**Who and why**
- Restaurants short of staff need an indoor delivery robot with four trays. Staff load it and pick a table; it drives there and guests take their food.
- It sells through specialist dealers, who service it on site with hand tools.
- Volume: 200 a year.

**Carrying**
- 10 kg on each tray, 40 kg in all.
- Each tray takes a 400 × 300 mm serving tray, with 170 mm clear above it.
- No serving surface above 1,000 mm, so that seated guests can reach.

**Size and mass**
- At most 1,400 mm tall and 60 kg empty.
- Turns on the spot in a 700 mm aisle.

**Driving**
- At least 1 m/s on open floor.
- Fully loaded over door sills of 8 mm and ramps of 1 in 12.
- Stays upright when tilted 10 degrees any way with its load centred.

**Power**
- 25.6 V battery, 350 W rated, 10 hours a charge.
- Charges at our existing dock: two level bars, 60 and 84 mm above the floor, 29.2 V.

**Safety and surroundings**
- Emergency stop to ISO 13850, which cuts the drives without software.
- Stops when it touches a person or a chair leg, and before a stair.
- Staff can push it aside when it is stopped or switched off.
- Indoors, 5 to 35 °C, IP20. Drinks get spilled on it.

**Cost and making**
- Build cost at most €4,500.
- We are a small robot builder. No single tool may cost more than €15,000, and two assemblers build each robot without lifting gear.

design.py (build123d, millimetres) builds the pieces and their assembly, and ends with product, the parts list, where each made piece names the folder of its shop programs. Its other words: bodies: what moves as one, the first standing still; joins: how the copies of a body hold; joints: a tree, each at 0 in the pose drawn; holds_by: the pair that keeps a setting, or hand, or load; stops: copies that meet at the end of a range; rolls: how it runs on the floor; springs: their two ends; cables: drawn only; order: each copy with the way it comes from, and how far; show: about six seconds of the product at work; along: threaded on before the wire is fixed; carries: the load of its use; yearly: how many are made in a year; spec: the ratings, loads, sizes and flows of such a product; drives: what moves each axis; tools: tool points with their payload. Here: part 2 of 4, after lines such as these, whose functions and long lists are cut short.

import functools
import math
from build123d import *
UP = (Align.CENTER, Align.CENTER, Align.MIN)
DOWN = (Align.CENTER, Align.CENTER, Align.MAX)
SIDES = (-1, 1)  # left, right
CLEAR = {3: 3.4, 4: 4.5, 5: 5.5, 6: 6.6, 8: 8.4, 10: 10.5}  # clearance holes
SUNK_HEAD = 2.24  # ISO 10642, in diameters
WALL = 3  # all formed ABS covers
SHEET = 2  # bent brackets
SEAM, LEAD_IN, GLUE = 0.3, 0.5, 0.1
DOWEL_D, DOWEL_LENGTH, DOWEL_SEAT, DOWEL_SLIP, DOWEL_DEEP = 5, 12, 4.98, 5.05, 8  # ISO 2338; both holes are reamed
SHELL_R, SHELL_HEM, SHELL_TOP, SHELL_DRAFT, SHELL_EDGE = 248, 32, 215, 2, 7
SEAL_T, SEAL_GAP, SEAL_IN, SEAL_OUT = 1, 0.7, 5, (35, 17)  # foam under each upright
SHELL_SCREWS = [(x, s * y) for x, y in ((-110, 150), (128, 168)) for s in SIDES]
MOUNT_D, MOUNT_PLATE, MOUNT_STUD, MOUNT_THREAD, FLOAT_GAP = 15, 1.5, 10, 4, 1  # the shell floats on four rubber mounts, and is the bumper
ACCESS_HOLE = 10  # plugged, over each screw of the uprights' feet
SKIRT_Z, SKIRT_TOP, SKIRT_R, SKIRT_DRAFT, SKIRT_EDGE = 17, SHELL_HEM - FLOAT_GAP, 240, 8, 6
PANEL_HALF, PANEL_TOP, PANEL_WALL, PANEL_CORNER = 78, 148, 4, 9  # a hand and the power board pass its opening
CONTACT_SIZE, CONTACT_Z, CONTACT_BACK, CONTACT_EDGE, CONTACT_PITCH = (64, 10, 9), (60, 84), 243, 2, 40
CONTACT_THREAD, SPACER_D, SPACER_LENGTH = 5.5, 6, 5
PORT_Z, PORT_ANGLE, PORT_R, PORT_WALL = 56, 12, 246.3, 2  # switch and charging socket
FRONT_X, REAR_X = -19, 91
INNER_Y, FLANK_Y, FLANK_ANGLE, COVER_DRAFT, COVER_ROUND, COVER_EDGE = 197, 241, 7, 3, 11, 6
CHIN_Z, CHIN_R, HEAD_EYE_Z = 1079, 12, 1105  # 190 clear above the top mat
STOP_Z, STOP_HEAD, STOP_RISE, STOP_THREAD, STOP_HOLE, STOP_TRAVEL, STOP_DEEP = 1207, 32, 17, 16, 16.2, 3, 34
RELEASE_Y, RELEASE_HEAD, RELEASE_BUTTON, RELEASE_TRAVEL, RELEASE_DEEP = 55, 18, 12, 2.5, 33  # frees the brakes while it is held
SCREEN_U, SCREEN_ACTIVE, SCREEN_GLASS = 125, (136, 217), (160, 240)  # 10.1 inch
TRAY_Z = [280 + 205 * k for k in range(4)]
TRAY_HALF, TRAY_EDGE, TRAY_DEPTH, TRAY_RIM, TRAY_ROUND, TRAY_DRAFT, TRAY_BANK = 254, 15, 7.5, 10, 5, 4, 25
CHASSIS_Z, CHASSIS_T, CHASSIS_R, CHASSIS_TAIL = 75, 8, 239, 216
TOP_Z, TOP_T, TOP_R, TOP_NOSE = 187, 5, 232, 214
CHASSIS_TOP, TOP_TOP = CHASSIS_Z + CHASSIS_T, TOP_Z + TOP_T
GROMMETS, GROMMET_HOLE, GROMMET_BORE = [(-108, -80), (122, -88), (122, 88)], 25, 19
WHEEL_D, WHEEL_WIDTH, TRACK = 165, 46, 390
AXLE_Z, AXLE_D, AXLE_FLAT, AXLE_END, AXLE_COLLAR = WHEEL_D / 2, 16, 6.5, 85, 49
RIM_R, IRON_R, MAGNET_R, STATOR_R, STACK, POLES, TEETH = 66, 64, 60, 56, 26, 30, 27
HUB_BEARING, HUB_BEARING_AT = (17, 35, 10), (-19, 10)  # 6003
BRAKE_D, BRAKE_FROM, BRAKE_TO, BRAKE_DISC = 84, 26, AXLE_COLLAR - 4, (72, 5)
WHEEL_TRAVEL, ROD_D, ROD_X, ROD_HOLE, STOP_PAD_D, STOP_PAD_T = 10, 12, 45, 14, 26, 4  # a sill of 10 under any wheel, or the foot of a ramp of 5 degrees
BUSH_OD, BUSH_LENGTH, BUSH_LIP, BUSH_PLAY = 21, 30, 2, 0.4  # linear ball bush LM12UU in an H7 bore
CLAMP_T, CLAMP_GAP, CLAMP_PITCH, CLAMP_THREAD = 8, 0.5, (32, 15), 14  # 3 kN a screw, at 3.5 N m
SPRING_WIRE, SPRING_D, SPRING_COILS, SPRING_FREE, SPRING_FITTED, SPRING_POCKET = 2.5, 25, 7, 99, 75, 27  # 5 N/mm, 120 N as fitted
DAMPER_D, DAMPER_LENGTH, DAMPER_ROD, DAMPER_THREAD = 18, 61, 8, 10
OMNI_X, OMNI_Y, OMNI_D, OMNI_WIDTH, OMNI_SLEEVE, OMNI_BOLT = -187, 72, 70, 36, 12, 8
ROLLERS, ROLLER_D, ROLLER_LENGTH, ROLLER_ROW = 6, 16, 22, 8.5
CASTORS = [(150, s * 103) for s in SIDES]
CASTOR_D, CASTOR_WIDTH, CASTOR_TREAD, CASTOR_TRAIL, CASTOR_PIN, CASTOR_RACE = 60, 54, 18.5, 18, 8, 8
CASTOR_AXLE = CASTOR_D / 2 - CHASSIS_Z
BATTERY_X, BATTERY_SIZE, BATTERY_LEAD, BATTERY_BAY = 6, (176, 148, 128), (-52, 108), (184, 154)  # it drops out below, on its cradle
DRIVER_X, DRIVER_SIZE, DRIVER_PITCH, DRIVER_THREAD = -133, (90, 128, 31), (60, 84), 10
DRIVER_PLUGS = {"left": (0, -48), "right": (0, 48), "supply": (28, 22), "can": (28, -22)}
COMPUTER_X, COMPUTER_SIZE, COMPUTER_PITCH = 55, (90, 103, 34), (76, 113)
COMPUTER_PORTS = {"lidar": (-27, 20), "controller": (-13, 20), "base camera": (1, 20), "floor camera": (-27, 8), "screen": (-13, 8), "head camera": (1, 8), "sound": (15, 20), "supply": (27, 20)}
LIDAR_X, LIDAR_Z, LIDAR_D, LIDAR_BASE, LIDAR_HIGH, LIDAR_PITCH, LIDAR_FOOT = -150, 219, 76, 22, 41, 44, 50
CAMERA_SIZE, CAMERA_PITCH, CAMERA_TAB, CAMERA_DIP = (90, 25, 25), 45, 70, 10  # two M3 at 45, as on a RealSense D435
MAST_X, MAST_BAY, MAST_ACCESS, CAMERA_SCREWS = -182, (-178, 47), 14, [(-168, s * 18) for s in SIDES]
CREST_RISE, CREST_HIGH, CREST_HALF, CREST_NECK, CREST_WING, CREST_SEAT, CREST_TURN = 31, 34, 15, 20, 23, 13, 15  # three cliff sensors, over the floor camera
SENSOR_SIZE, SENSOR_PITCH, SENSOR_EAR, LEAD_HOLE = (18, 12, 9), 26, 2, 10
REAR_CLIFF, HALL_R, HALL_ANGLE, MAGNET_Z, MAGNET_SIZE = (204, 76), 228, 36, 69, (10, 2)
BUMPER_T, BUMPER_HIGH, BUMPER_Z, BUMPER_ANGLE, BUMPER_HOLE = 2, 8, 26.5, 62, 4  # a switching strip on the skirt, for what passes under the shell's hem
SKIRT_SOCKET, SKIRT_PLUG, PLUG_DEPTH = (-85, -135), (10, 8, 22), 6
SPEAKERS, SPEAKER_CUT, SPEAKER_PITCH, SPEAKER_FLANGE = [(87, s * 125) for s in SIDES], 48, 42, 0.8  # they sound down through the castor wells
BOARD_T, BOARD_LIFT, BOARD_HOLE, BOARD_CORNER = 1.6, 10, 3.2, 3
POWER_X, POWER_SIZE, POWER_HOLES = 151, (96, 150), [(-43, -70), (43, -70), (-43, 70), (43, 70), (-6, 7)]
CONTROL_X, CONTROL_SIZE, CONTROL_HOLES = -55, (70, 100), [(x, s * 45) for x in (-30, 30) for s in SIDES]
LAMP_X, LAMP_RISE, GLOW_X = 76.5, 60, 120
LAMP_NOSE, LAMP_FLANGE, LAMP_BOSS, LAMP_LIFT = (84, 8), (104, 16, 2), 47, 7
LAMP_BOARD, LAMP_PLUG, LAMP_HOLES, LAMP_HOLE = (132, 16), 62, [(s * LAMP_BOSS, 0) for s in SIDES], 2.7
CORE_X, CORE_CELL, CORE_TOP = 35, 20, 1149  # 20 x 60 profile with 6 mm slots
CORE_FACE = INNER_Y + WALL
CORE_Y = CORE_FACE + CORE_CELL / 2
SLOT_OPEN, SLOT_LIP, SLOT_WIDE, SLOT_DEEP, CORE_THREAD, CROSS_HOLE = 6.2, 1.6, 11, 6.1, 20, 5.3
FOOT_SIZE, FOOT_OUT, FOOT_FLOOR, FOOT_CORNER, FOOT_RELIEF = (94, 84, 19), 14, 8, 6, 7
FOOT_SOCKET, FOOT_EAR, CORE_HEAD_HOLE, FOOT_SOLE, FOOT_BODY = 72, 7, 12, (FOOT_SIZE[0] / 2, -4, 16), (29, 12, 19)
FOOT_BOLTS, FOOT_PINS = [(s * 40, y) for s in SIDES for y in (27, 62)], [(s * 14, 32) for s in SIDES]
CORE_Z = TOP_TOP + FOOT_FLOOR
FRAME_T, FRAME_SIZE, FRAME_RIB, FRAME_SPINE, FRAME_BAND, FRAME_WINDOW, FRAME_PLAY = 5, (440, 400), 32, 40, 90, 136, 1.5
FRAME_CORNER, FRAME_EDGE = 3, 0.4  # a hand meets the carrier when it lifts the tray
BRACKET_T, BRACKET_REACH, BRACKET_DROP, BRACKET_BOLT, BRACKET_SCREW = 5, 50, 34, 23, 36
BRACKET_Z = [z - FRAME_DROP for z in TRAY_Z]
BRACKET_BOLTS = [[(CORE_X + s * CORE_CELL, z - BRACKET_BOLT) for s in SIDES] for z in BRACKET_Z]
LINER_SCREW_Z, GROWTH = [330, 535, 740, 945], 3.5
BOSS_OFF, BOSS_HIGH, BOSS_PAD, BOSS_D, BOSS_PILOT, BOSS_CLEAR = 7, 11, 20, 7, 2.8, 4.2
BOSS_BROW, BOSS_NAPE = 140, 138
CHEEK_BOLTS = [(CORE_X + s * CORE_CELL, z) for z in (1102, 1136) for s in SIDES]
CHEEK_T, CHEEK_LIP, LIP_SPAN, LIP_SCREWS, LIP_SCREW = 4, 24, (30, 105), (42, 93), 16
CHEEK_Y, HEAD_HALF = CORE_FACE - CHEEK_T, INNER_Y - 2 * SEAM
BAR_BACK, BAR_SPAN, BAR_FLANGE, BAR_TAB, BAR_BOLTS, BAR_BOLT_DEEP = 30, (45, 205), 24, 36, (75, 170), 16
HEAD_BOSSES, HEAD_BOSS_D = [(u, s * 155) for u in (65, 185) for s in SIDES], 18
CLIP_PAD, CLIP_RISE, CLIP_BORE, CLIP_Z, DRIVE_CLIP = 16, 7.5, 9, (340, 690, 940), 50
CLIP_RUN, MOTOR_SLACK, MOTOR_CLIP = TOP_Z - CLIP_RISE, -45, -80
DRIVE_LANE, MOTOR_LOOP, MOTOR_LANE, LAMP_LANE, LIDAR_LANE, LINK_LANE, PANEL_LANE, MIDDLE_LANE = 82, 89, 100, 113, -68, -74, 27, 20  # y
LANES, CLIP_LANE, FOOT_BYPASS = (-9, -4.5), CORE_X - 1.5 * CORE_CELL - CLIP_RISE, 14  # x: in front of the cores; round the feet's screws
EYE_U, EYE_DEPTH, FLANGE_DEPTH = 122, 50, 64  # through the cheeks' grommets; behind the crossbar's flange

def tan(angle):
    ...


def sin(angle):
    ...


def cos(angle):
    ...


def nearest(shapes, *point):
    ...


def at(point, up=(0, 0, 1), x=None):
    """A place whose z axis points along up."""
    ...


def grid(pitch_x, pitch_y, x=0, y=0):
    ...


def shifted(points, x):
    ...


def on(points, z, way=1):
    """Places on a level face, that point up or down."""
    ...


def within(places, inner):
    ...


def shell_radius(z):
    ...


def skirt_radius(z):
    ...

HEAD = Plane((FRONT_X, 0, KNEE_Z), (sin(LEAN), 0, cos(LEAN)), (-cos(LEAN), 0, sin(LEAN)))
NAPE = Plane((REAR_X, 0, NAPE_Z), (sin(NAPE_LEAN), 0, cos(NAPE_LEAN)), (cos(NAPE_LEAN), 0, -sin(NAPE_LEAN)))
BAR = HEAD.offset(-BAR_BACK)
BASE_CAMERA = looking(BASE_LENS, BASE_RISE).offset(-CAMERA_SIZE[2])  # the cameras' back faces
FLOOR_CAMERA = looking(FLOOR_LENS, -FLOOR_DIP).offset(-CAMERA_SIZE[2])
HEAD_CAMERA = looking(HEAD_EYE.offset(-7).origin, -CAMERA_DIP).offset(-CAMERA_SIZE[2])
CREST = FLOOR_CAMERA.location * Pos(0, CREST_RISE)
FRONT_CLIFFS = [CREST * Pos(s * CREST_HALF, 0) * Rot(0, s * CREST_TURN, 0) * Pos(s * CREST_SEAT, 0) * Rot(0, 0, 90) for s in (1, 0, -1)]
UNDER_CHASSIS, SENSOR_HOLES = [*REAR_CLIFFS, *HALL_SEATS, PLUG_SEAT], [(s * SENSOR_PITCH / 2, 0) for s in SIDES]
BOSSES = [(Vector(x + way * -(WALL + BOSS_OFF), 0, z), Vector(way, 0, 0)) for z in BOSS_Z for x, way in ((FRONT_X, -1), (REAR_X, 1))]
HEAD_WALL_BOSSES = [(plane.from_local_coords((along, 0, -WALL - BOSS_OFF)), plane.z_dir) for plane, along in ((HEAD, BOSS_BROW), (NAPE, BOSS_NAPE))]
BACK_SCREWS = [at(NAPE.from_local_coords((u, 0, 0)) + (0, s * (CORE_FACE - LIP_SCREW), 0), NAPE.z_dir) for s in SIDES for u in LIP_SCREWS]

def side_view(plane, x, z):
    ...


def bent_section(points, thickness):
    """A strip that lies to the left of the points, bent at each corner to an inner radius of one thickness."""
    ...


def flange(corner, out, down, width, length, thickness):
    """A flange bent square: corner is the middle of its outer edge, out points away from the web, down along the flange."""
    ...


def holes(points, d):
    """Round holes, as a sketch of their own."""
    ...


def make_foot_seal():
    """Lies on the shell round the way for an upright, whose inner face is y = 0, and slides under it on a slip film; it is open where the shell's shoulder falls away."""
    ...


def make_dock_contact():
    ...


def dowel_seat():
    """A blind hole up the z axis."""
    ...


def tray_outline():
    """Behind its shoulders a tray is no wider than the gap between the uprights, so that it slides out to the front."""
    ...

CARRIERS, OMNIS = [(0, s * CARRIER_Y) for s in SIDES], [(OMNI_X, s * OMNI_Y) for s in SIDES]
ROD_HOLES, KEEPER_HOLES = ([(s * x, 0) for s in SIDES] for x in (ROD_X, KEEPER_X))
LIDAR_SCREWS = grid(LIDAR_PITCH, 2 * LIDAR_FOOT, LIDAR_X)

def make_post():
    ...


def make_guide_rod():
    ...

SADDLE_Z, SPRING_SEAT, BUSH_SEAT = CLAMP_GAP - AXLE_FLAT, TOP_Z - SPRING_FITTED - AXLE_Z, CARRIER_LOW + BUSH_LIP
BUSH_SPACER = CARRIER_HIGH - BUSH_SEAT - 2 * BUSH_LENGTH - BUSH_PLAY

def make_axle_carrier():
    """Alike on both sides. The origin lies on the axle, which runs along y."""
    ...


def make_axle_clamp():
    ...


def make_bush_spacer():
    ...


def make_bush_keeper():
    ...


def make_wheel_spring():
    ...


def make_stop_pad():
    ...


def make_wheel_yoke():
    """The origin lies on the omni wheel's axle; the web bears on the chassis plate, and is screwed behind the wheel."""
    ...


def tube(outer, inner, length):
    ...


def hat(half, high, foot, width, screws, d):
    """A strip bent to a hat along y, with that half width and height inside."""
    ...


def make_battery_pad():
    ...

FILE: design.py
def make_lidar_bracket():
    high = LIDAR_Z - TOP_TOP
    with BuildPart() as bracket:
        add(hat(LIDAR_FOOT - 15, high - SHEET, LIDAR_FOOT + 8, LIDAR_PITCH + 16, shifted(LIDAR_SCREWS, -LIDAR_X), 4))
        extrude(Plane.XY.offset(high) * holes(grid(LIDAR_PITCH, LIDAR_PITCH), CLEAR[3]), amount=-SHEET, mode=Mode.SUBTRACT)
    return bracket.part


def camera_holes(seat):
    return seat * holes([(s * CAMERA_PITCH / 2, 0) for s in SIDES], CLEAR[3])


def make_camera_bracket():
    """A mast that is screwed under the chassis plate: the base's camera, the floor camera, and a crest with three cliff sensors."""
    sole, upright = Plane.XY.offset(CHASSIS_Z - SHEET), Plane.YZ.offset(MAST_X)
    bends = [Axis(seat.origin, seat.y_dir).intersect(plane) for seat, plane in ((FLOOR_CAMERA, upright), (BASE_CAMERA, upright), (BASE_CAMERA, sole))]
    corners = [FLOOR_CAMERA.from_local_coords((0, 10)), *bends, sole.from_local_coords((CAMERA_SCREWS[0][0] + 7, 0))]
    tip = (CREST_HALF + CREST_WING * cos(CREST_TURN), -CREST_WING * sin(CREST_TURN))
    access = Axis(BASE_CAMERA.origin, BASE_CAMERA.z_dir).intersect(sole.offset(SHEET / 2)).X  # for the driver, to the lower camera's screws
    with BuildPart() as bracket:
        extrude(Plane.XZ * bent_section([(p.X, p.Z) for p in corners], SHEET), amount=CAMERA_TAB / 2, both=True)
        with Locations(FLOOR_CAMERA):
            Box(CREST_NECK, CREST_RISE, SHEET, align=(Align.CENTER, Align.MIN, Align.MAX))
        extrude(CREST * (Plane.XZ * bent_section([tip, (CREST_HALF, 0), (-CREST_HALF, 0), (-tip[0], tip[1])], SHEET)), amount=CREST_HIGH / 2, both=True)
        for seat in (BASE_CAMERA, FLOOR_CAMERA):
            extrude(camera_holes(seat), amount=-SHEET, mode=Mode.SUBTRACT)
        for seat in FRONT_CLIFFS:
            extrude(seat * (holes(SENSOR_HOLES, 3) + holes([(0, 0)], LEAD_HOLE)), amount=-SHEET, mode=Mode.SUBTRACT)
        with BuildSketch(sole):
            add(holes(CAMERA_SCREWS, CLEAR[4]))
            add(holes([(access, s * CAMERA_PITCH / 2) for s in SIDES], MAST_ACCESS))
        extrude(amount=SHEET, mode=Mode.SUBTRACT)
    return bracket.part


# ---------------------------------------------------------------- uprights, tray supports and head frame

def core_section():
    half, lip = CORE_CELL / 2, CORE_CELL / 2 - SLOT_LIP
    slot = [(SLOT_OPEN / 2, half), (SLOT_OPEN / 2, lip), (SLOT_WIDE / 2, lip), (SLOT_WIDE / 2, lip - 2.1), (SLOT_OPEN / 2, half - SLOT_DEEP)]
    with BuildSketch(mode=Mode.PRIVATE) as section:
        RectangleRounded(3 * CORE_CELL, CORE_CELL, 1.5)
        with Locations(*[Location((k * CORE_CELL, 0), turn) for k in (-1, 0, 1) for turn in (0, 180)], Location((-CORE_CELL, 0), 90), Location((CORE_CELL, 0), -90)):
            Polygon(*slot, *[(-x, y) for x, y in slot[::-1]], align=None, mode=Mode.SUBTRACT)
        with GridLocations(CORE_CELL, 0, 2, 1):
            void = [(5.9, 3), (2.9, 5.9), (2.9, 8.3)]
            Polygon(*void, *[(-x, y) for x, y in void[::-1]], *[(-x, -y) for x, y in void], *[(x, -y) for x, y in void[::-1]], align=None, mode=Mode.SUBTRACT)
        with GridLocations(CORE_CELL, 0, 3, 1):
            Circle(2.5, mode=Mode.SUBTRACT)
    return section.sketch


CROSS_HOLES = [(x - CORE_X, z - CORE_Z) for x, z in sum(BRACKET_BOLTS, CHEEK_BOLTS)]


def make_upright_core():
    """The screws of brackets and cheeks run on through their slot nuts into cross holes, so that none can slip down."""
    with BuildPart() as core:
        extrude(core_section(), amount=CORE_TOP - CORE_Z)
        with GridLocations(CORE_CELL, 0, 3, 1):
            Cylinder(3, CORE_THREAD, align=UP, mode=Mode.SUBTRACT)  # M6
        extrude(Plane.XZ * holes(CROSS_HOLES, CROSS_HOLE), amount=CORE_CELL, both=True, mode=Mode.SUBTRACT)
    return core.part


def socket_outline():
    size = (3 * CORE_CELL + 0.4, CORE_CELL + 0.4)
    with BuildSketch(mode=Mode.PRIVATE) as outline:
        Rectangle(*size)
        add(holes(grid(size[0] - 3.5, size[1] - 3.5), FOOT_RELIEF))
        fillet([v for line in outline.edges().filter_by(GeomType.LINE) for v in line.vertices()], 1)
    return outline.sketch


def foot_outline(half, start, end):
    """As long as the socket at the outer end; between start and end in y it runs to that half length."""
    side = [(FOOT_SOCKET / 2, y) for y in (-FOOT_OUT, start)] + [(half, end), (half, FOOT_SIZE[1] - FOOT_OUT)]
    with BuildSketch(mode=Mode.PRIVATE) as outline:
        Polygon(*side, *[(-x, y) for x, y in side[::-1]], align=None)
        fillet(outline.vertices(), FOOT_CORNER)
    return outline.sketch


def make_upright_foot():
    """The origin lies under the core's middle; the robot's centre is toward +y. Its ears are screwed down from above."""
    high = FOOT_SIZE[2]
    with BuildPart() as foot:
        extrude(foot_outline(*FOOT_SOLE), amount=FOOT_EAR)
        extrude(foot_outline(*FOOT_BODY), amount=high)
        with BuildSketch():
            with GridLocations(CORE_CELL, 0, 3, 1):
                Circle(CLEAR[6] / 2)
            add(holes(FOOT_BOLTS, CLEAR[5]))
        extrude(amount=high, mode=Mode.SUBTRACT)
        extrude(Plane.XY.offset(FOOT_FLOOR) * socket_outline(), amount=high, mode=Mode.SUBTRACT)
        chamfer(foot.faces().sort_by(Axis.Z)[-1].inner_wires().sort_by(SortBy.LENGTH)[-1].edges(), LEAD_IN)
        with Locations(*FOOT_PINS):
            add(dowel_seat(), mode=Mode.SUBTRACT)
    return foot.part


def upright_slots(points, d):
    with BuildSketch(mode=Mode.PRIVATE) as slots:
        with Locations(*points):
            SlotCenterToCenter(GROWTH, d, rotation=90)
    return slots.sketch


def make_liner():
    with BuildPart() as liner:
        with BuildSketch():
            with Locations(((FRONT_X + REAR_X) / 2, SHELL_TOP + SEAL_GAP)):
                Rectangle(REAR_X - FRONT_X - 2 * WALL - 1.2, CHIN_Z + WALL - SHELL_TOP - SEAL_GAP - 2 * SEAM, align=(Align.CENTER, Align.MIN))
            with Locations(*[(CORE_X, z - BRACKET_DROP / 2) for z in BRACKET_Z]):  # the brackets seat on the core itself
                RectangleRounded(3 * CORE_CELL + 1, BRACKET_DROP + GROWTH, 0.8, mode=Mode.SUBTRACT)
            with Locations(*[(LAMP_X, z + LAMP_RISE) for z in TRAY_Z]):
                SlotOverall(LAMP_NOSE[0] + 0.6, LAMP_NOSE[1] + 0.6, rotation=90, mode=Mode.SUBTRACT)
            add(holes([(CORE_X, LINER_SCREW_Z[0])], CLEAR[5]), mode=Mode.SUBTRACT)
            add(upright_slots([(CORE_X, z) for z in LINER_SCREW_Z[1:]], CLEAR[5]), mode=Mode.SUBTRACT)
            add(upright_slots([(p.X, p.Z) for p, _ in BOSSES], BOSS_CLEAR), mode=Mode.SUBTRACT)
        extrude(amount=WALL)
    return liner.part


def make_cover_boss():
    """Bonded by its pad, which lies toward +x, to the wall of a formed cover."""
    pad = BOSS_OFF - WALL * tan(COVER_DRAFT)
    with BuildPart() as boss:
        with BuildSketch():
            with Locations((pad, 0)):
                Rectangle(2.6, BOSS_PAD, align=(Align.MAX, Align.CENTER))
        extrude(amount=BOSS_HIGH, taper=COVER_DRAFT)
        with BuildSketch():
            Circle(BOSS_D / 2)
            Rectangle(pad - 1.3, 2.4, align=(Align.MIN, Align.CENTER))
        extrude(amount=BOSS_HIGH, taper=1)
        fillet([e for e in boss.edges() if e.length > BOSS_HIGH - 0.1 and abs(e.center().Y) < 1.3 and 0 < e.center().X < pad - 1.5], 0.4)
        Cone(BOSS_PILOT / 2 + 0.06, BOSS_PILOT / 2 - 0.06, BOSS_HIGH, align=UP, mode=Mode.SUBTRACT)
    return boss.part


def make_diffuser():
    """Its nose fills a slot in the liner or skirt below z = 0; the lamp board sits on its two bosses."""
    with BuildPart() as diffuser:
        with BuildSketch():
            RectangleRounded(*LAMP_FLANGE[:2], 4)
        extrude(amount=LAMP_FLANGE[2], taper=2)
        with BuildSketch():
            SlotOverall(*LAMP_NOSE)
        extrude(amount=-WALL, taper=2)
        fillet(diffuser.faces().filter_by(Plane.XY).filter_by_position(Axis.Z, 0, 0)[0].inner_wires()[0].edges(), 0.5)
        with BuildSketch(Plane.XY.offset(LAMP_FLANGE[2])):
            SlotOverall(LAMP_NOSE[0] - 3.4, LAMP_NOSE[1] - 3.4)
        extrude(amount=-WALL - 0.2, taper=2, mode=Mode.SUBTRACT)
        with Locations(*[(s * LAMP_BOSS, 0, LAMP_FLANGE[2]) for s in SIDES]):
            Cone(2.6, 2.4, LAMP_LIFT - LAMP_FLANGE[2], align=UP)
        fillet([e for e in diffuser.edges().filter_by(GeomType.CIRCLE) if abs(e.radius - 2.6) < 0.01 and e.is_closed], 0.6)
        fillet(nearest(diffuser.faces(), 0, 0, 0).edges(), 0.6)
        with Locations(*[(s * LAMP_BOSS, 0, LAMP_LIFT) for s in SIDES]):
            Cone(0.85, 0.92, 5.6, align=DOWN, mode=Mode.SUBTRACT)
    return diffuser.part


def make_tray_bracket():
    """The origin lies on the core's face, level with the carrier's underside; the shelf reaches toward +y."""
    with BuildPart() as bracket:
        extrude(Plane.YZ * bent_section([(BRACKET_REACH, 0), (0, 0), (0, -BRACKET_DROP)], BRACKET_T), amount=1.5 * CORE_CELL, both=True)
        extrude(holes([(s * CORE_CELL, BRACKET_SCREW) for s in SIDES], 5), amount=-BRACKET_T, mode=Mode.SUBTRACT)
        extrude(Plane.XZ * holes([(s * CORE_CELL, -BRACKET_BOLT) for s in SIDES], CLEAR[5]), amount=-BRACKET_T, mode=Mode.SUBTRACT)
    return bracket.part


FRAME_SCREWS = grid(2 * CORE_CELL, 2 * (CORE_FACE - BRACKET_SCREW), CORE_X)


def tray_carrier_outline():
    long, wide = FRAME_SIZE
    inside_hem = offset(tray_outline(), -WALL - FRAME_PLAY, mode=Mode.PRIVATE)
    with BuildSketch(mode=Mode.PRIVATE) as outline:
        RectangleRounded(long, wide, 45)
        Rectangle(2 * TRAY_HALF, FRAME_SPINE)
        add(inside_hem, mode=Mode.INTERSECT)
        fillet([v for v in outline.vertices() if abs(v.Y) < FRAME_SPINE], FRAME_CORNER)
        fillet([nearest(outline.vertices(), FRONT_X, s * wide / 2, 0) for s in SIDES], FRAME_CORNER / 2)
        for start, end in ((FRAME_RIB - long / 2, CORE_X - FRAME_BAND / 2), (CORE_X + FRAME_BAND / 2, long / 2 - FRAME_RIB)):
            with Locations(*[((start + end) / 2, s * (FRAME_SPINE + FRAME_WINDOW) / 2) for s in SIDES]):
                RectangleRounded(end - start, FRAME_WINDOW, 25, mode=Mode.SUBTRACT)
    return outline.sketch


def make_tray_carrier():
    """The tray lies on it, and its hem drops over the carrier's sides and the ends of the spine."""
    outline = tray_carrier_outline()
    with BuildPart() as carrier:
        extrude(outline, amount=FRAME_T)
        chamfer(carrier.faces().filter_by(Plane.XY).edges(), FRAME_EDGE)
        with Locations(*[(x, y, FRAME_T) for x, y in FRAME_SCREWS]):
            CounterSinkHole(CLEAR[5] / 2, SUNK_HEAD * 5 / 2, FRAME_T, 90)
    return carrier.part


BAR_SCREWS, CHEEK_EYE = [side_view(BAR, u, -BAR_BOLT_DEEP) for u in BAR_BOLTS], side_view(HEAD, EYE_U, -EYE_DEPTH)


def make_left_cheek():
    web, lip, rim = -WALL - 2 * CHEEK_T - 2, LIP_SPAN[1] + 8, -WALL - 1
    floor = CHIN_Z - web
    with BuildPart() as cheek:
        with BuildSketch(Plane.XZ.offset(CORE_FACE)) as side:
            front = CORE_X - 1.5 * CORE_CELL - 2
            Polygon((front, floor), (REAR_X + web, floor), side_view(NAPE, 10, web), side_view(NAPE, lip, web), side_view(NAPE, lip + 8, rim), side_view(NAPE, BOSS_NAPE + 17, rim), side_view(HEAD, BAR_SPAN[1], rim), side_view(HEAD, 33, rim), align=None)
            fillet(side.vertices(), 5)
            add(holes([CHEEK_EYE], GROMMET_HOLE), mode=Mode.SUBTRACT)
            add(holes(CHEEK_BOLTS, CLEAR[5]), mode=Mode.SUBTRACT)
            add(holes(BAR_SCREWS, 4), mode=Mode.SUBTRACT)
            add(upright_slots([(p.X, p.Z) for p, _ in HEAD_WALL_BOSSES], BOSS_CLEAR), mode=Mode.SUBTRACT)
        extrude(amount=-CHEEK_T)
        corner = NAPE.from_local_coords((sum(LIP_SPAN) / 2, 0, -WALL)) - (0, CORE_FACE, 0)
        add(flange(corner, NAPE.z_dir, (0, 1, 0), LIP_SPAN[1] - LIP_SPAN[0], CHEEK_LIP, CHEEK_T))  # the lip for the head's back
        with Locations(*BACK_SCREWS[:2]):
            Cylinder(2, 2 * (WALL + CHEEK_T), mode=Mode.SUBTRACT)
    return cheek.part


def make_right_cheek():
    with BuildPart() as cheek:
        mirror(make_left_cheek(), about=Plane.XZ)
    return cheek.part


def make_crossbar():
    """Its face is z = 0 and x runs up the head; the tongue at its lower edge carries the head's camera."""
    low, high = BAR_SPAN
    neck = 2 * SHEET + 2
    seat = Plane(BAR.location.inverse() * HEAD_CAMERA.location)
    bend = seat.origin - seat.y_dir * (seat.origin.Z / seat.y_dir.Z)
    tip = seat.origin - seat.y_dir * 10
    wing = CHEEK_Y - neck - CAMERA_TAB / 2 - 8
    with BuildPart() as bar:
        with BuildSketch():
            with Locations(((low + high) / 2, 0)):
                Rectangle(high - low - 2 * neck, 2 * (CHEEK_Y - neck))
                with GridLocations(0, 92, 1, 3):
                    RectangleRounded(96, 72, 12, mode=Mode.SUBTRACT)
            add(holes(HEAD_BOSSES, BOSS_CLEAR), mode=Mode.SUBTRACT)
        extrude(amount=-SHEET)
        add(flange((high, 0, 0), (1, 0, 0), (0, 0, -1), 2 * (CHEEK_Y - neck - 3), BAR_FLANGE, SHEET))
        for s in SIDES:
            add(flange((low, s * (CAMERA_TAB / 2 + 5 + wing / 2), 0), (-1, 0, 0), (0, 0, -1), wing, BAR_FLANGE, SHEET))
            for u in BAR_BOLTS:
                add(flange((u, s * CHEEK_Y, 0), (0, s, 0), (0, 0, -1), BAR_TAB, BAR_FLANGE, SHEET))
        extrude(Plane.XZ * bent_section([(low + neck, 0), (bend.X, 0), (tip.X, tip.Z)], SHEET), amount=CAMERA_TAB / 2, both=True)
        extrude(camera_holes(seat), amount=-SHEET, mode=Mode.SUBTRACT)
        extrude(Plane.XZ * holes([(u, -BAR_BOLT_DEEP) for u in BAR_BOLTS], CLEAR[4]), amount=CHEEK_Y, both=True, mode=Mode.SUBTRACT)
    return bar.part


def make_head_boss():
    """Bonded by its pad, at z = 0, behind the screen's face; it reaches back to the crossbar."""
    high = BAR_BACK - WALL - GLUE
    with BuildPart() as boss:
        Cone(HEAD_BOSS_D / 2, HEAD_BOSS_D / 2 - 0.1, 2, align=UP)
        Cone(BOSS_D / 2 + 0.5, BOSS_D / 2, high, align=UP)
        with Locations((0, 0, high)):
            Cone(BOSS_PILOT / 2 - 0.08, BOSS_PILOT / 2 + 0.05, 13, align=DOWN, mode=Mode.SUBTRACT)
        Cone(2, 1.6, high - 15, align=UP, mode=Mode.SUBTRACT)
    return boss.part


# ---------------------------------------------------------------- the maker's boards, bare

def bare_board(size, points, hole):
    with BuildPart(mode=Mode.PRIVATE) as board:
        with BuildSketch():
            RectangleRounded(*size, BOARD_CORNER)
            add(holes(points, hole), mode=Mode.SUBTRACT)
        extrude(amount=BOARD_T)
    return board.part


def make_power_board():
    return bare_board(POWER_SIZE, POWER_HOLES, BOARD_HOLE)


def make_controller_board():
    return bare_board(CONTROL_SIZE, CONTROL_HOLES, BOARD_HOLE)


def make_lamp_board():
    return bare_board(LAMP_BOARD, LAMP_HOLES, LAMP_HOLE)


# ---------------------------------------------------------------- bought: hub servo, with the origin at the wheel's centre and the axle up z

def turned(*profile):
    with BuildPart(mode=Mode.PRIVATE) as part:
        with BuildSketch(Plane.XZ):
            Polygon(*profile, align=None)
        revolve(axis=Axis.Z)
    return part.part


def make_hub_axle():
    seat, start, r = HUB_BEARING[0] / 2, HUB_BEARING_AT[0], AXLE_D / 2 - 0.02
    with BuildPart() as axle:
        add(turned((0, start), (seat, start), (seat, AXLE_COLLAR - 4), (11, AXLE_COLLAR - 4), (11, AXLE_COLLAR), (r, AXLE_COLLAR), (r, AXLE_END - 1), (r - 1, AXLE_END), (4, AXLE_END), (4, 0), (0, 0)))
        with Locations((0, -AXLE_FLAT - 5, AXLE_COLLAR)):
            Box(AXLE_D, 10, AXLE_END, align=UP, mode=Mode.SUBTRACT)  # the flat that carries the torque
    return axle.part


def make_hub_stator():
    with BuildPart() as stator:
        seat = HUB_BEARING[0] / 2
        add(turned((seat, -8), (13, -8), (13, -3), (33, -3), (33, -STACK / 2), (STATOR_R, -STACK / 2), (STATOR_R, STACK / 2), (33, STACK / 2), (33, 3), (seat, 3)))
        with PolarLocations(STATOR_R - 6, TEETH):
            Box(14, 4, STACK, mode=Mode.SUBTRACT)
    return stator.part


def make_hub_winding():
    with BuildPart() as winding:
        for s in SIDES:  # end turns
            add(turned((41, s * STACK / 2), (54, s * STACK / 2), (52, s * (STACK / 2 + 4.5)), (43, s * (STACK / 2 + 4.5))))
        with PolarLocations(STATOR_R - 7.5, TEETH):
            Box(9, 3.6, STACK)
    return winding.part


def make_hub_encoder():
    with BuildPart() as encoder:
        add(turned((14, 3), (31, 3), (31, 4.6), (14, 4.6)))
        with Locations((0, 0, 4.6)):
            with PolarLocations(26, 4):
                Box(5, 8, 3, align=UP)
    return encoder.part


def make_hub_back_iron():
    """A steel ring, cast into the rim, that closes the flux behind the magnets."""
    return turned((MAGNET_R, -STACK / 2), (IRON_R, -STACK / 2), (IRON_R, STACK / 2), (MAGNET_R, STACK / 2))


def make_hub_rim():
    half, seat, floor = WHEEL_WIDTH / 2, HUB_BEARING[1] / 2, HUB_BEARING_AT[0]
    inner = floor + HUB_BEARING[2]
    with BuildPart() as rim:
        add(turned((0, -half - 1), (25, -half - 1), (30, -half + 1), (RIM_R - 4, -half + 1), (RIM_R - 4, -half), (RIM_R, -half), (RIM_R, half - 3), (MAGNET_R, half - 3), (MAGNET_R, floor), (22, floor), (22, inner), (seat, inner), (seat, floor), (14, floor), (14, floor - 1.5), (0, floor - 1.5)))
        add(make_hub_back_iron(), mode=Mode.SUBTRACT)
    return rim.part


def make_hub_magnets():
    with BuildPart() as magnets:
        add(tube(2 * MAGNET_R, 2 * STATOR_R + 1.2, STACK).moved(Pos(0, 0, -STACK / 2)))
        with PolarLocations(STATOR_R, POLES):
            Box(6, 1, STACK, mode=Mode.SUBTRACT)
    return magnets.part


def make_hub_cover():
    half, seat, start = WHEEL_WIDTH / 2, HUB_BEARING[1] / 2, HUB_BEARING_AT[1]
    inner = half - 3
    with BuildPart() as cover:
        add(turned((seat, start), (22, start), (22, inner), (RIM_R, inner), (RIM_R, half), (24, half), (22, half + 2), (9.5, half + 2), (9.5, inner + 1), (14, inner + 1), (14, inner), (seat, inner)))
        with Locations((0, 0, half)):
            with PolarLocations(RIM_R - 4, 6):
                Cylinder(3.2, 1.8, align=UP)  # screw heads
    return cover.part


def make_hub_brake():
    """The magnet body with its springs and armature, fast on the axle."""
    seat, r, disc = HUB_BEARING[0] / 2, BRAKE_D / 2, BRAKE_DISC[0] / 2 + 1
    face = WHEEL_WIDTH / 2 + 2 + BRAKE_DISC[1] + 0.2
    return turned((seat, face), (disc, face), (disc, BRAKE_FROM), (r, BRAKE_FROM), (r, BRAKE_TO - 1), (r - 1, BRAKE_TO), (seat, BRAKE_TO))


def make_hub_brake_disc():
    with BuildPart() as disc:
        with BuildSketch(Plane.XY.offset(WHEEL_WIDTH / 2 + 2)):
            Circle(BRAKE_DISC[0] / 2)
            Circle(9.5, mode=Mode.SUBTRACT)
        extrude(amount=BRAKE_DISC[1])
    return disc.part


def make_hub_tyre():
    with BuildPart() as tyre:
        add(tube(WHEEL_D, 2 * RIM_R, WHEEL_WIDTH).moved(Pos(0, 0, -WHEEL_WIDTH / 2)))
        fillet(tyre.edges().filter_by(GeomType.CIRCLE).group_by(SortBy.RADIUS)[-1], 9)
        for z in (-8.5, 6.5):  # tread grooves
            add(tube(WHEEL_D + 2, WHEEL_D - 4, 2).moved(Pos(0, 0, z)), mode=Mode.SUBTRACT)
    return tyre.part


def make_hub_inner_ring():
    return tube(22.8, HUB_BEARING[0], HUB_BEARING[2])


def make_hub_outer_ring():
    return tube(HUB_BEARING[1], 22.9, HUB_BEARING[2])

# ---------------------------------------------------------------- bought: twin castor, with the origin at its seat and the wheels toward +x

def make_castor_stem():
    with BuildPart() as stem:
        Cylinder(5, 15, align=UP)  # M10
        chamfer(stem.edges().sort_by(Axis.Z)[-1], 1)
        with BuildSketch():
            RegularPolygon(8, 6, major_radius=False)
        extrude(amount=-CASTOR_RACE)
        Cylinder(CASTOR_PIN / 2, CASTOR_D / 2, align=DOWN)
    return stem.part


def make_castor_hood():
    gap = CASTOR_WIDTH - 2 * CASTOR_TREAD
    with BuildPart() as hood:
        with BuildSketch(Plane.XZ):
            with Locations((CASTOR_TRAIL, CASTOR_AXLE)):
                Circle(CASTOR_D / 2 + 3)
                Rectangle(3 * CASTOR_D, 3 * CASTOR_D, rotation=35, align=(Align.CENTER, Align.MAX), mode=Mode.SUBTRACT)
        extrude(amount=CASTOR_WIDTH / 2 - 0.5, both=True)
        fillet(hood.edges().filter_by(GeomType.CIRCLE), 1.5)
        with Locations((0, 0, -CASTOR_RACE - 0.2)):
            Cylinder(gap / 2 + 1.5, CASTOR_D / 2, align=DOWN)
        with Locations(at((CASTOR_TRAIL, 0, CASTOR_AXLE), (0, 1, 0))):
            Cylinder(18, gap)
            with Locations(*[(0, 0, s * (CASTOR_WIDTH + gap) / 4) for s in SIDES]):
                Cylinder(CASTOR_D / 2 + 1, CASTOR_TREAD, mode=Mode.SUBTRACT)
            Cylinder(3.1, CASTOR_WIDTH, mode=Mode.SUBTRACT)
        Cylinder(CASTOR_PIN / 2 + 0.1, CASTOR_D + 0.4, mode=Mode.SUBTRACT)
    return hood.part


def make_castor_wheels():
    """Both wheels on their pin; the origin lies in the castor's middle plane."""
    with BuildPart() as wheels:
        with Locations((0, 0, CASTOR_WIDTH / 2)):
            Cylinder(CASTOR_D / 2, CASTOR_TREAD - 0.3, align=DOWN)
            fillet(wheels.edges().filter_by(GeomType.CIRCLE), 2.5)
            Cylinder(21.5, 1.5, align=DOWN, mode=Mode.SUBTRACT)
            Cylinder(7, 1.5, align=DOWN)
        mirror(about=Plane.XY)
        Cylinder(3, CASTOR_WIDTH)
    return wheels.part


# ---------------------------------------------------------------- bought: omni wheel and damper

def roller(gap):
    """A barrel about x, whose outline follows the wheel's rim."""
    half, pitch_r = ROLLER_LENGTH / 2 + gap, (OMNI_D - ROLLER_D) / 2
    end = math.sqrt((OMNI_D / 2 + gap) ** 2 - half ** 2) - pitch_r
    with BuildPart(mode=Mode.PRIVATE) as barrel:
        with BuildSketch():
            with BuildLine():
                Polyline((-half, end), (-half, 0), (half, 0), (half, end))
                ThreePointArc((half, end), (0, ROLLER_D / 2 + gap), (-half, end))
            make_face()
        revolve(axis=Axis.X)
    return barrel.part


def make_omni_wheel():
    seats = [Rot(0, 0, 180 * k / ROLLERS) * Pos(0, (OMNI_D - ROLLER_D) / 2, SIDES[k % 2] * ROLLER_ROW) for k in range(2 * ROLLERS)]
    pocket, barrel = roller(0.3), roller(0)
    with BuildPart() as wheel:
        Cylinder(OMNI_D / 2 - ROLLER_D / 4, 3 * ROLLER_ROW)
        Cylinder(OMNI_SLEEVE, OMNI_WIDTH - 1)
        with Locations(*seats):
            add(pocket, mode=Mode.SUBTRACT)
            add(barrel)
            Cylinder(1.5, ROLLER_LENGTH + 2, rotation=(0, 90, 0))
        Cylinder(OMNI_SLEEVE / 2 + 0.05, OMNI_WIDTH, mode=Mode.SUBTRACT)
    return wheel.part


def make_omni_sleeve():
    return tube(OMNI_SLEEVE, OMNI_BOLT + 0.1, OMNI_WIDTH)


def make_damper():
    """Its upper end is z = 0."""
    bore, floor = DAMPER_ROD / 2 + 0.05, -DAMPER_THREAD - 3
    return turned((0, -DAMPER_THREAD), (0, floor), (bore, floor), (bore, -DAMPER_LENGTH), (DAMPER_D / 2, -DAMPER_LENGTH), (DAMPER_D / 2, 0), (2.5, 0), (2.5, -DAMPER_THREAD))


def make_damper_rod():
    """Its shoulder is z = 0."""
    with BuildPart() as rod:
        Cylinder(DAMPER_ROD / 2, SPRING_FITTED - DAMPER_THREAD - 2 * WHEEL_TRAVEL, align=UP)
        Cylinder(2.5, DAMPER_THREAD, align=DOWN)  # M5
        chamfer(rod.edges().sort_by(Axis.Z)[0], LEAD_IN)
    return rod.part


# ---------------------------------------------------------------- bought: electrics

def make_battery():
    with BuildPart() as battery:
        Box(*BATTERY_SIZE, align=UP)
        fillet(battery.edges(), 5)
        with Locations(at((BATTERY_SIZE[0] / 2, *BATTERY_LEAD), (1, 0, 0))):
            Cylinder(7, 2, align=UP)  # the lead's outlet
    return battery.part


def make_servo_driver():
    long, wide, high = DRIVER_SIZE
    with BuildPart() as driver:
        with BuildSketch():
            RectangleRounded(long, wide, 3)
        extrude(amount=high)
        extrude(holes(grid(*DRIVER_PITCH), 4), amount=DRIVER_THREAD, mode=Mode.SUBTRACT)
        with Locations((-long / 2 + 15, 0, high)):
            with GridLocations(0, 8, 1, 14):
                Box(30, 5, 8, align=DOWN, mode=Mode.SUBTRACT)  # cooling fins
        with Locations(*[(x, y, high) for x, y in DRIVER_PLUGS.values()]):
            Box(14, 24, 8, align=UP)
    return driver.part


def make_computer():
    long, wide, high = COMPUTER_SIZE
    with BuildPart() as computer:
        with BuildSketch():
            RectangleRounded(long, COMPUTER_PITCH[1] + 9, 4)
            add(holes(grid(*COMPUTER_PITCH), CLEAR[3]), mode=Mode.SUBTRACT)
        extrude(amount=2)
        with BuildSketch():
            RectangleRounded(long, wide, 5)
        extrude(amount=high)
        with Locations((0, 0, high)):  # fan
            Cylinder(24, 8, align=DOWN, mode=Mode.SUBTRACT)
        with Locations((0, 0, high - 8)):
            Cylinder(9, 7, align=UP)
            with PolarLocations(15, 9):
                Box(15, 1.2, 6, align=UP, rotation=(0, 0, 25))
        with Locations(*[(x, -wide / 2, z) for x, z in COMPUTER_PORTS.values()]):
            Box(10, 3, 7)
    return computer.part


def make_lidar_base():
    with BuildPart() as base:
        Cylinder(LIDAR_D / 2, LIDAR_BASE, align=UP)
        chamfer(base.edges().sort_by(Axis.Z)[-1], 2)
        extrude(holes(grid(LIDAR_PITCH, LIDAR_PITCH), 3), amount=6, mode=Mode.SUBTRACT)
    return base.part


def make_lidar_dome():
    with BuildPart() as dome:
        with Locations((0, 0, LIDAR_BASE)):
            Cone(LIDAR_D / 2 - 3, LIDAR_D / 2 - 5, LIDAR_HIGH - LIDAR_BASE, align=UP)
        fillet(dome.edges().sort_by(Axis.Z)[-1], 3)
    return dome.part


def make_depth_camera():
    """Its back is z = 0, and it looks up z."""
    long, high, deep = CAMERA_SIZE
    with BuildPart() as camera:
        with BuildSketch():
            RectangleRounded(long, high, 10)
        extrude(amount=deep)
        extrude(Plane.XY.offset(deep) * holes([(-30, 0), (-12, 0), (16, 0), (31, 0)], 10), amount=-1, mode=Mode.SUBTRACT)
        extrude(holes([(s * CAMERA_PITCH / 2, 0) for s in SIDES], 3), amount=5, mode=Mode.SUBTRACT)
    return camera.part


def flanged_case():
    """Its back, where the lead leaves, is z = 0."""
    with BuildPart(mode=Mode.PRIVATE) as case:
        with BuildSketch():
            RectangleRounded(SENSOR_PITCH + 7, SENSOR_SIZE[1], 2)
            add(holes(SENSOR_HOLES, CLEAR[3]), mode=Mode.SUBTRACT)
        extrude(amount=SENSOR_EAR)
        Box(*SENSOR_SIZE, align=UP)
    return case.part


def make_cliff_sensor():
    with BuildPart() as sensor:
        add(flanged_case())
        with Locations((0, 0, SENSOR_SIZE[2])):
            Cylinder(3, 0.5, align=DOWN, mode=Mode.SUBTRACT)  # lens
    return sensor.part


def make_shell_sensor():
    return flanged_case()


def plug_body(gap):
    """Its nose is z = 0; the barb is that of its latch."""
    long, wide, high = SKIRT_PLUG
    side = wide / 2 + gap
    with BuildPart(mode=Mode.PRIVATE) as plug:
        with BuildSketch(Plane.YZ):
            Polygon((-side, 0), (side, 0), (side, 1), (side + 0.5, 3 + gap), (side, 3 + gap), (side, high), (-side, high), align=None)
        extrude(amount=long / 2 + gap, both=True)
        chamfer(plug.edges().filter_by(Axis.Z).group_by(Axis.Y)[0], 1.5)  # key
    return plug.part


def make_skirt_plug():
    return plug_body(0)


def make_skirt_socket():
    with BuildPart() as socket:
        add(flanged_case())
        add(plug_body(0.1).moved(Pos(0, 0, SENSOR_SIZE[2] - PLUG_DEPTH)), mode=Mode.SUBTRACT)
    return socket.part


def make_magnet():
    with BuildPart() as magnet:
        Cylinder(MAGNET_SIZE[0] / 2, MAGNET_SIZE[1], align=UP)
    return magnet.part


def make_bumper_strip():
    """Drawn as it sticks on the front of the skirt."""
    low, high = (BUMPER_Z + s * BUMPER_HIGH / 2 for s in SIDES)
    with BuildPart() as strip:
        with BuildSketch(Plane.XZ.rotated((0, 0, 180 - BUMPER_ANGLE))):
            Polygon(*[(skirt_radius(z) + GLUE + out, z) for z, out in ((low, 0), (low, BUMPER_T), (high, BUMPER_T), (high, 0))], align=None)
        revolve(axis=Axis.Z, revolution_arc=2 * BUMPER_ANGLE)
    return strip.part


def make_touch_screen():
    with BuildPart() as screen:
        with BuildSketch():
            RectangleRounded(*SCREEN_GLASS, 6)
        extrude(amount=-2)
        Box(SCREEN_ACTIVE[0] + 13, SCREEN_ACTIVE[1] + 12, 9, align=DOWN)
        Box(80, 120, 20, align=DOWN)  # its controller
    return screen.part


def make_speaker():
    """The back of the flange is z = 0, the sound goes up z."""
    with BuildPart() as speaker:
        with BuildSketch():
            RectangleRounded(52, 52, 7)
            add(holes(grid(SPEAKER_PITCH, SPEAKER_PITCH), CLEAR[3]), mode=Mode.SUBTRACT)
        extrude(amount=SPEAKER_FLANGE)
        add(turned((0, -32), (19, -32), (19, -29), (20, -29), (20, -21), (19, -21), (19, -18), (22, -18), (23.4, 0), (23.4, 2), (0, 2)))
        add(turned((0, -11), (8, -14), (19, 2), (0, 2)), mode=Mode.SUBTRACT)  # cone
        with Locations((0, -21, -18)):
            Box(10, 4, 1.5, align=DOWN)  # terminals
    return speaker.part


def make_aerial():
    with BuildPart() as aerial:
        with BuildSketch():
            RectangleRounded(60, 16, 2)
        extrude(amount=-1)
        with Locations((26, 0, -1)):
            Box(6, 4, 2, align=DOWN)
    return aerial.part


def make_stop_body():
    """The collar seats on the panel at z = 0."""
    with BuildPart() as body:
        Cylinder(11, 2.5, align=UP)
        Cylinder(STOP_THREAD / 2, STOP_DEEP - 6, align=DOWN)
        with Locations((0, 0, 2.5)):
            Cylinder(6.1, STOP_TRAVEL + 6, align=DOWN, mode=Mode.SUBTRACT)
        with Locations(*[(x, y, 6 - STOP_DEEP) for x, y in grid(7, 7)]):
            Box(2.8, 0.5, 6, align=DOWN)
    return body.part


def make_stop_head():
    with BuildPart() as head:
        with Locations((0, 0, STOP_RISE)):
            Cylinder(STOP_HEAD / 2, STOP_RISE - 2.5 - STOP_TRAVEL, align=DOWN)
            fillet(head.edges().sort_by(Axis.Z)[-1], 4)
            Cylinder(6, STOP_RISE + 3, align=DOWN)
    return head.part


def make_release_switch():
    """Its bezel seats on the panel at z = 0."""
    r, bore, head, floor, back = STOP_THREAD / 2, RELEASE_BUTTON / 2 + 0.1, RELEASE_HEAD / 2, -0.6 - RELEASE_TRAVEL, 7 - RELEASE_DEEP
    with BuildPart() as body:
        add(turned((0, back), (r - 1, back), (r - 1, -15), (r, -15), (r, 0), (head, 0), (head, 1.2), (head - 0.8, 2), (bore, 2), (bore, floor), (0, floor)))
        with Locations((0, 0, back)):
            with GridLocations(4, 0, 3, 1):
                Box(0.5, 2.8, 7, align=DOWN)
    return body.part


def make_release_button():
    with BuildPart() as button:
        with Locations((0, 0, -0.5)):
            Cylinder(RELEASE_BUTTON / 2, RELEASE_TRAVEL + 0.3, align=UP)
        fillet(button.edges().sort_by(Axis.Z)[-1], 0.25)
    return button.part


def make_switch_body():
    """The panel's face is z = 0."""
    with BuildPart() as body:
        Cylinder(11.5, 2, align=UP)
        fillet(body.edges().sort_by(Axis.Z)[-1], 1)
        Cylinder(9.85, 14, align=DOWN)
        with BuildSketch(Plane.XZ):  # sprung wings
            for s in SIDES:
                Polygon((s * 9, -PORT_WALL), (s * 10, -PORT_WALL), (s * 10.75, -PORT_WALL - 0.9), (s * 9.6, -13), (s * 9, -13), align=None)
        extrude(amount=2.5, both=True)
        with Locations(Location((0, 0, 1.5), (10, 0, 0))):
            Cylinder(8.3, 4)  # rocker
        with Locations(*[(0, s * 3.5, -14) for s in SIDES]):
            Box(4.8, 0.8, 8, align=DOWN)
    return body.part


def make_charging_socket():
    with BuildPart() as socket:
        Cylinder(6.9, 2, align=UP)
        Cylinder(6, 14, align=DOWN)
        with Locations((0, 0, -8)):
            Cylinder(3.15, 10, align=UP, mode=Mode.SUBTRACT)
            Cylinder(1.2, 9, align=UP)
        with Locations((0, 0, -14), (0, -4, -14), (0, 4, -14)):
            Box(2.2, 0.4, 4.5, align=DOWN)
    return socket.part


def make_ring_terminal():
    with BuildPart() as terminal:
        with BuildSketch():
            Circle(3)
            Rectangle(8, 3, align=(Align.MIN, Align.CENTER))
            Circle(1.6, mode=Mode.SUBTRACT)
        extrude(amount=0.8)
        with Locations(at((6, 0, 2.2), (1, 0, 0))):
            Cylinder(2, 8, align=UP)
    return terminal.part


# ---------------------------------------------------------------- bought: fasteners and small parts

def make_bush():
    with BuildPart() as bush:
        add(tube(BUSH_OD, ROD_D + 0.04, BUSH_LENGTH))
        chamfer(bush.edges().filter_by(GeomType.CIRCLE), 0.4)
        for z in (3.5, BUSH_LENGTH - 4.8):  # ring grooves
            add(tube(BUSH_OD, BUSH_OD - 1, 1.3).moved(Pos(0, 0, z)), mode=Mode.SUBTRACT)
    return bush.part


MOUNT_HIGH, MOUNT_NUT = SHELL_TOP - WALL - TOP_TOP, (3.5, MOUNT_THREAD + 1)


def make_mount_stud():
    """The mount's three parts are bonded into one; it seats on z = 0."""
    return turned((0, -MOUNT_STUD), (2, -MOUNT_STUD), (2, 0), (MOUNT_D / 2, 0), (MOUNT_D / 2, MOUNT_PLATE), (0, MOUNT_PLATE))


def make_mount_cap():
    with BuildPart() as cap:
        with Locations((0, 0, MOUNT_HIGH)):
            Cylinder(MOUNT_D / 2, MOUNT_PLATE, align=DOWN)
            Cylinder(*MOUNT_NUT, align=DOWN)
            Cylinder(2, MOUNT_THREAD, align=DOWN, mode=Mode.SUBTRACT)  # M4
    return cap.part


def make_mount_rubber():
    with BuildPart() as rubber:
        with Locations((0, 0, MOUNT_PLATE)):
            Cylinder(MOUNT_D / 2, MOUNT_HIGH - 2 * MOUNT_PLATE, align=UP)
        with Locations((0, 0, MOUNT_HIGH)):
            Cylinder(*MOUNT_NUT, align=DOWN, mode=Mode.SUBTRACT)
    return rubber.part


def make_hole_plug():
    """Its head seats on z = 0, and four fingers catch behind the wall."""
    r = ACCESS_HOLE / 2 - 0.05
    with BuildPart() as plug:
        add(turned((0, 0), (r - 1, 0), (r - 1, -9), (r - 0.5, -9), (r + 0.4, -WALL - 0.5), (r, -WALL), (r, 0), (6.5, 0), (6.5, 1.2), (4, 1.5), (0, 1.5)))
        with Locations((0, 0, -0.8)):
            with PolarLocations(r, 4):
                Box(r, 1.4, 9, align=DOWN, mode=Mode.SUBTRACT)
    return plug.part


def make_flange_bolt():
    """DIN 6921 M6 x 16; its flange seats on z = 0."""
    with BuildPart() as bolt:
        add(turned((0, -16), (2.3, -16), (3, -15), (3, 0), (7.1, 0), (7.1, 1.1), (5, 2), (0, 2)))
        with BuildSketch():
            RegularPolygon(5, 6, major_radius=False)
        extrude(amount=6.6)
    return bolt.part


def make_dowel():
    with BuildPart() as dowel:
        Cylinder(DOWEL_D / 2, DOWEL_LENGTH, align=UP)
        chamfer(dowel.edges().filter_by(GeomType.CIRCLE), LEAD_IN)
    return dowel.part


def make_grommet(plate):
    bore, r, lip = GROMMET_BORE / 2, GROMMET_HOLE / 2, GROMMET_HOLE / 2 + 2.5
    return turned((bore, -2.5), (r - 0.5, -2.5), (r + 1, 0), (r, 0), (r, plate), (lip, plate), (lip, plate + 2), (bore, plate + 2))


def make_cable_clip():
    """Its pad is z = 0, and the cable runs along x."""
    with BuildPart() as clip:
        with BuildSketch():
            RectangleRounded(CLIP_PAD, CLIP_PAD, 2)
        extrude(amount=2)
        with BuildSketch(Plane.YZ):
            with Locations((0, CLIP_RISE)):
                Circle(CLIP_BORE / 2 + 1.2)
                Circle(CLIP_BORE / 2, mode=Mode.SUBTRACT)
                Rectangle(3, CLIP_BORE, align=(Align.CENTER, Align.MIN), mode=Mode.SUBTRACT)
        extrude(amount=4, both=True)
    return clip.part


def make_screw(standard, d, length):
    """The face that bears on the work is z = 0."""
    head, high, key = {"ISO4762": (1.5 * d + 1, d, 0.8 * d), "ISO7380": ({3: 5.7, 4: 7.6, 5: 9.5, 6: 10.5, 8: 14}.get(d), 0.55 * d, 0.62 * d), "ISO10642": (SUNK_HEAD * d, 0, 0.62 * d), "TAPPING": (1.9 * d, 0.83 * d, 0.5 * d)}[standard]
    r, point = d / 2, 0.8 * d if standard == "TAPPING" else 0.1 * d
    with BuildPart() as screw:
        with BuildSketch(Plane.XZ):
            with BuildLine():
                Polyline((0, high), (0, -length), (max(r - point, 0.1 * d), -length), (r, point - length), (r, 0 if high else r - head / 2), (head / 2, 0))
                if standard == "ISO4762":
                    Polyline((head / 2, 0), (head / 2, 0.9 * high), (0.45 * head, high), (0, high))
                elif high:
                    Line((head / 2, 0), (head / 2, 0.15 * high))
                    SagittaArc((head / 2, 0.15 * high), (0.22 * head, high), -0.03 * head)
                    Line((0.22 * head, high), (0, high))
                else:
                    Line((head / 2, 0), (0, 0))
            make_face()
        revolve(axis=Axis.Z)
        with BuildSketch(Plane.XY.offset(high)):
            RegularPolygon(key / 2, 6, major_radius=False)
        extrude(amount=-0.33 * d, mode=Mode.SUBTRACT)
    return screw.part


def make_nut(d, flats, high):
    with BuildPart() as nut:
        with BuildSketch():
            RegularPolygon(flats / 2, 6, major_radius=False)
            Circle(d / 2, mode=Mode.SUBTRACT)
        extrude(amount=high)
    return nut.part


def make_lock_nut():
    """ISO 7040 M8."""
    with BuildPart() as nut:
        add(make_nut(8, 13, 6.8))
        add(turned((4, 6.8), (6.1, 6.8), (5.2, 9.2), (4, 9.2)))
    return nut.part


def make_standoff(d, length):
    """Male-female; its shoulder is z = 0."""
    with BuildPart() as standoff:
        with BuildSketch():
            RegularPolygon((1.5 * d + 1) / 2, 6, major_radius=False)
        extrude(amount=length)
        Cylinder(d / 2, 2 * d, align=DOWN)
        with Locations((0, 0, length)):
            Cylinder(d / 2, 2 * d, align=DOWN, mode=Mode.SUBTRACT)
    return standoff.part


def make_slot_nut():
    """Its shoulders are z = 0, and the slot runs along x; a sprung ball on the slot's floor keeps it where it is put."""
    with BuildPart() as nut:
        with BuildSketch(Plane.YZ.offset(-4)):
            Polygon((-5, 0), (-5, -2.1), (-3.6, -3.5), (3.6, -3.5), (5, -2.1), (5, 0), (2.9, 0), (2.9, 1.3), (-2.9, 1.3), (-2.9, 0), align=None)
        extrude(amount=12)
        with Locations((5.5, 0, SLOT_LIP - SLOT_DEEP + 1.5)):
            Sphere(1.5)
        Cylinder(2.5, 10, mode=Mode.SUBTRACT)
    return nut.part


# ---------------------------------------------------------------- where the copies go

def on_uprights(points, y, way=-1):
    """Places at (x, z) on the left and then the right upright, that point inboard or outboard; their x runs up."""
    return [at((x, s * y, z), (0, s * way, 0), (0, 0, 1)) for s in SIDES for x, z in points]


def shell_travel(y):
    """How far the shell gives before it meets the chassis plate's rim at that y."""
    inside = shell_radius(CHASSIS_TOP) - WALL
    return round(math.sqrt(inside ** 2 - y ** 2) - math.sqrt(CHASSIS_R ** 2 - y ** 2), 2)


FLIP = Rot(180, 0, 0)
HUBS = [at((0, s * TRACK / 2, AXLE_Z), (0, -s, 0), (s, 0, 0)) for s in SIDES]
HUB_BEARINGS = within(HUBS, [Pos(0, 0, z) for z in HUB_BEARING_AT])
SLIDES = on(CARRIERS, AXLE_Z)
BUSHES = within(SLIDES, on(ROD_HOLES, BUSH_SEAT) + on(ROD_HOLES, BUSH_SEAT + BUSH_LENGTH + BUSH_SPACER))
OMNI_AXLES = [at((x, y, OMNI_D / 2), (0, y, 0), (1, 0, 0)) for x, y in OMNIS]  # they point outboard
MOUNTS = on(SHELL_SCREWS, TOP_TOP)
MAGNETS = [Rot(0, 0, -s * HALL_ANGLE) * at((WALL + GLUE - shell_radius(MAGNET_Z), 0, MAGNET_Z), (1, 0, -tan(SHELL_DRAFT))) for s in SIDES]
BUMPER_RANGE = [-shell_travel(math.sqrt(CHASSIS_R ** 2 - CHASSIS_TAIL ** 2)), shell_travel(MAST_BAY[1])]
CLAMP_Z = AXLE_Z - AXLE_FLAT - CLAMP_T
CASTOR_WHEELS = [at((x + CASTOR_TRAIL, y, CASTOR_D / 2), (0, 1, 0)) for x, y in CASTORS]
POWER_Z, CONTROL_Z = CHASSIS_TOP + BOARD_LIFT, TOP_TOP + BOARD_LIFT
POWER_FEET, CONTROL_FEET = on(shifted(POWER_HOLES, POWER_X), CHASSIS_TOP), on(shifted(CONTROL_HOLES, CONTROL_X), TOP_TOP)
SPEAKER_SEATS = [Pos(x, y, CHASSIS_Z) * Rot(0, 0, 90 + 90 * s) * FLIP for s, (x, y) in zip(SIDES, SPEAKERS)]
CONTACTS = [at((CONTACT_BACK, 0, z), (1, 0, 0), (0, 1, 0)) for z in CONTACT_Z]
TERMINALS = [at((CONTACT_BACK - SPACER_LENGTH, 0, z), (-1, 0, 0), way) for z, way in zip(CONTACT_Z, ((0, 1, 0), (0, 0, 1)))]
CONTACT_SCREWS = within(CONTACTS, on([(s * CONTACT_PITCH / 2, 0) for s in SIDES], -PANEL_WALL, -1))
CAMERAS = [BASE_CAMERA.location, HEAD_CAMERA.location, FLOOR_CAMERA.location]
FEET = [Pos(CORE_X, s * CORE_Y, TOP_TOP) * Rot(0, 0, 90 + 90 * s) for s in SIDES]
BRACKETS = [Pos(CORE_X, s * CORE_FACE, z) * Rot(0, 0, 90 + 90 * s) for z in BRACKET_Z for s in SIDES]
BRACKET_SEATS = [p for level in BRACKET_BOLTS for p in on_uprights(level, CORE_FACE)]
LINER_SEATS = [p for z in LINER_SCREW_Z for p in on_uprights([(CORE_X, z)], CORE_FACE)]
CHEEK_SEATS = on_uprights(CHEEK_BOLTS, CORE_FACE)
LAMPS = on_uprights([(LAMP_X, z + LAMP_RISE) for z in TRAY_Z], CORE_FACE, 1) + on([(s * GLOW_X, 0) for s in SIDES], SKIRT_Z + WALL)
COVER_BOSSES = [at((p.X, s * CORE_FACE, p.Z), (0, s, 0), way) for s in SIDES for p, way in BOSSES + HEAD_WALL_BOSSES]
COVER_SCREWS = [place * Pos(0, 0, -t) * FLIP for place, t in zip(COVER_BOSSES, 2 * ([WALL] * len(BOSSES) + [CHEEK_T] * len(HEAD_WALL_BOSSES)))]
PLATE_CLIPS = on([(s * DRIVE_CLIP, DRIVE_LANE) for s in SIDES] + [(MOTOR_CLIP, s * MOTOR_LANE) for s in SIDES], TOP_Z, -1)
CORE_CLIPS = [at((CLIP_LANE + CLIP_RISE, s * CORE_Y, z), (-1, 0, 0), (0, 0, 1)) for s in SIDES for z in CLIP_Z]

if __name__ == "__main__":
    button = functools.cache(lambda d, length: make_screw("ISO7380", d, length))
    cap = functools.cache(lambda d, length: make_screw("ISO4762", d, length))
    sunk = functools.cache(lambda d, length: make_screw("ISO10642", d, length))
    tapping = functools.cache(lambda d, length: make_screw("TAPPING", d, length))
    standoff = functools.cache(make_standoff)
    post, flange_bolt, dowel, guide_rod, bush, bush_spacer, bush_keeper = make_post(), make_flange_bolt(), make_dowel(), make_guide_rod(), make_bush(), make_bush_spacer(), make_bush_keeper()
    wheel_spring, damper, damper_rod, stop_pad, hub_brake, hub_brake_disc = make_wheel_spring(), make_damper(), make_damper_rod(), make_stop_pad(), make_hub_brake(), make_hub_brake_disc()
    wheel_yoke, omni_wheel, omni_sleeve, lock_nut = make_wheel_yoke(), make_omni_wheel(), make_omni_sleeve(), make_lock_nut()
    mount_stud, mount_rubber, mount_cap, hole_plug, magnet, shell_sensor, foot_seal = make_mount_stud(), make_mount_rubber(), make_mount_cap(), make_hole_plug(), make_magnet(), make_shell_sensor(), make_foot_seal()
    axle_carrier, axle_clamp, battery_pad, cable_clip, cheek_grommet = make_axle_carrier(), make_axle_clamp(), make_battery_pad(), make_cable_clip(), make_grommet(CHEEK_T)
    hub_axle, hub_stator, hub_winding, hub_encoder, hub_rim = make_hub_axle(), make_hub_stator(), make_hub_winding(), make_hub_encoder(), make_hub_rim()
    hub_back_iron, hub_magnets, hub_cover, hub_tyre, hub_inner_ring, hub_outer_ring = make_hub_back_iron(), make_hub_magnets(), make_hub_cover(), make_hub_tyre(), make_hub_inner_ring(), make_hub_outer_ring()
    castor_stem, castor_hood, castor_wheels, cliff_sensor, power_standoff = make_castor_stem(), make_castor_hood(), make_castor_wheels(), make_cliff_sensor(), make_nut(3, 5.5, BOARD_LIFT)
    dock_contact, spacer, ring_terminal, depth_camera = make_dock_contact(), tube(SPACER_D, 3.2, SPACER_LENGTH), make_ring_terminal(), make_depth_camera()
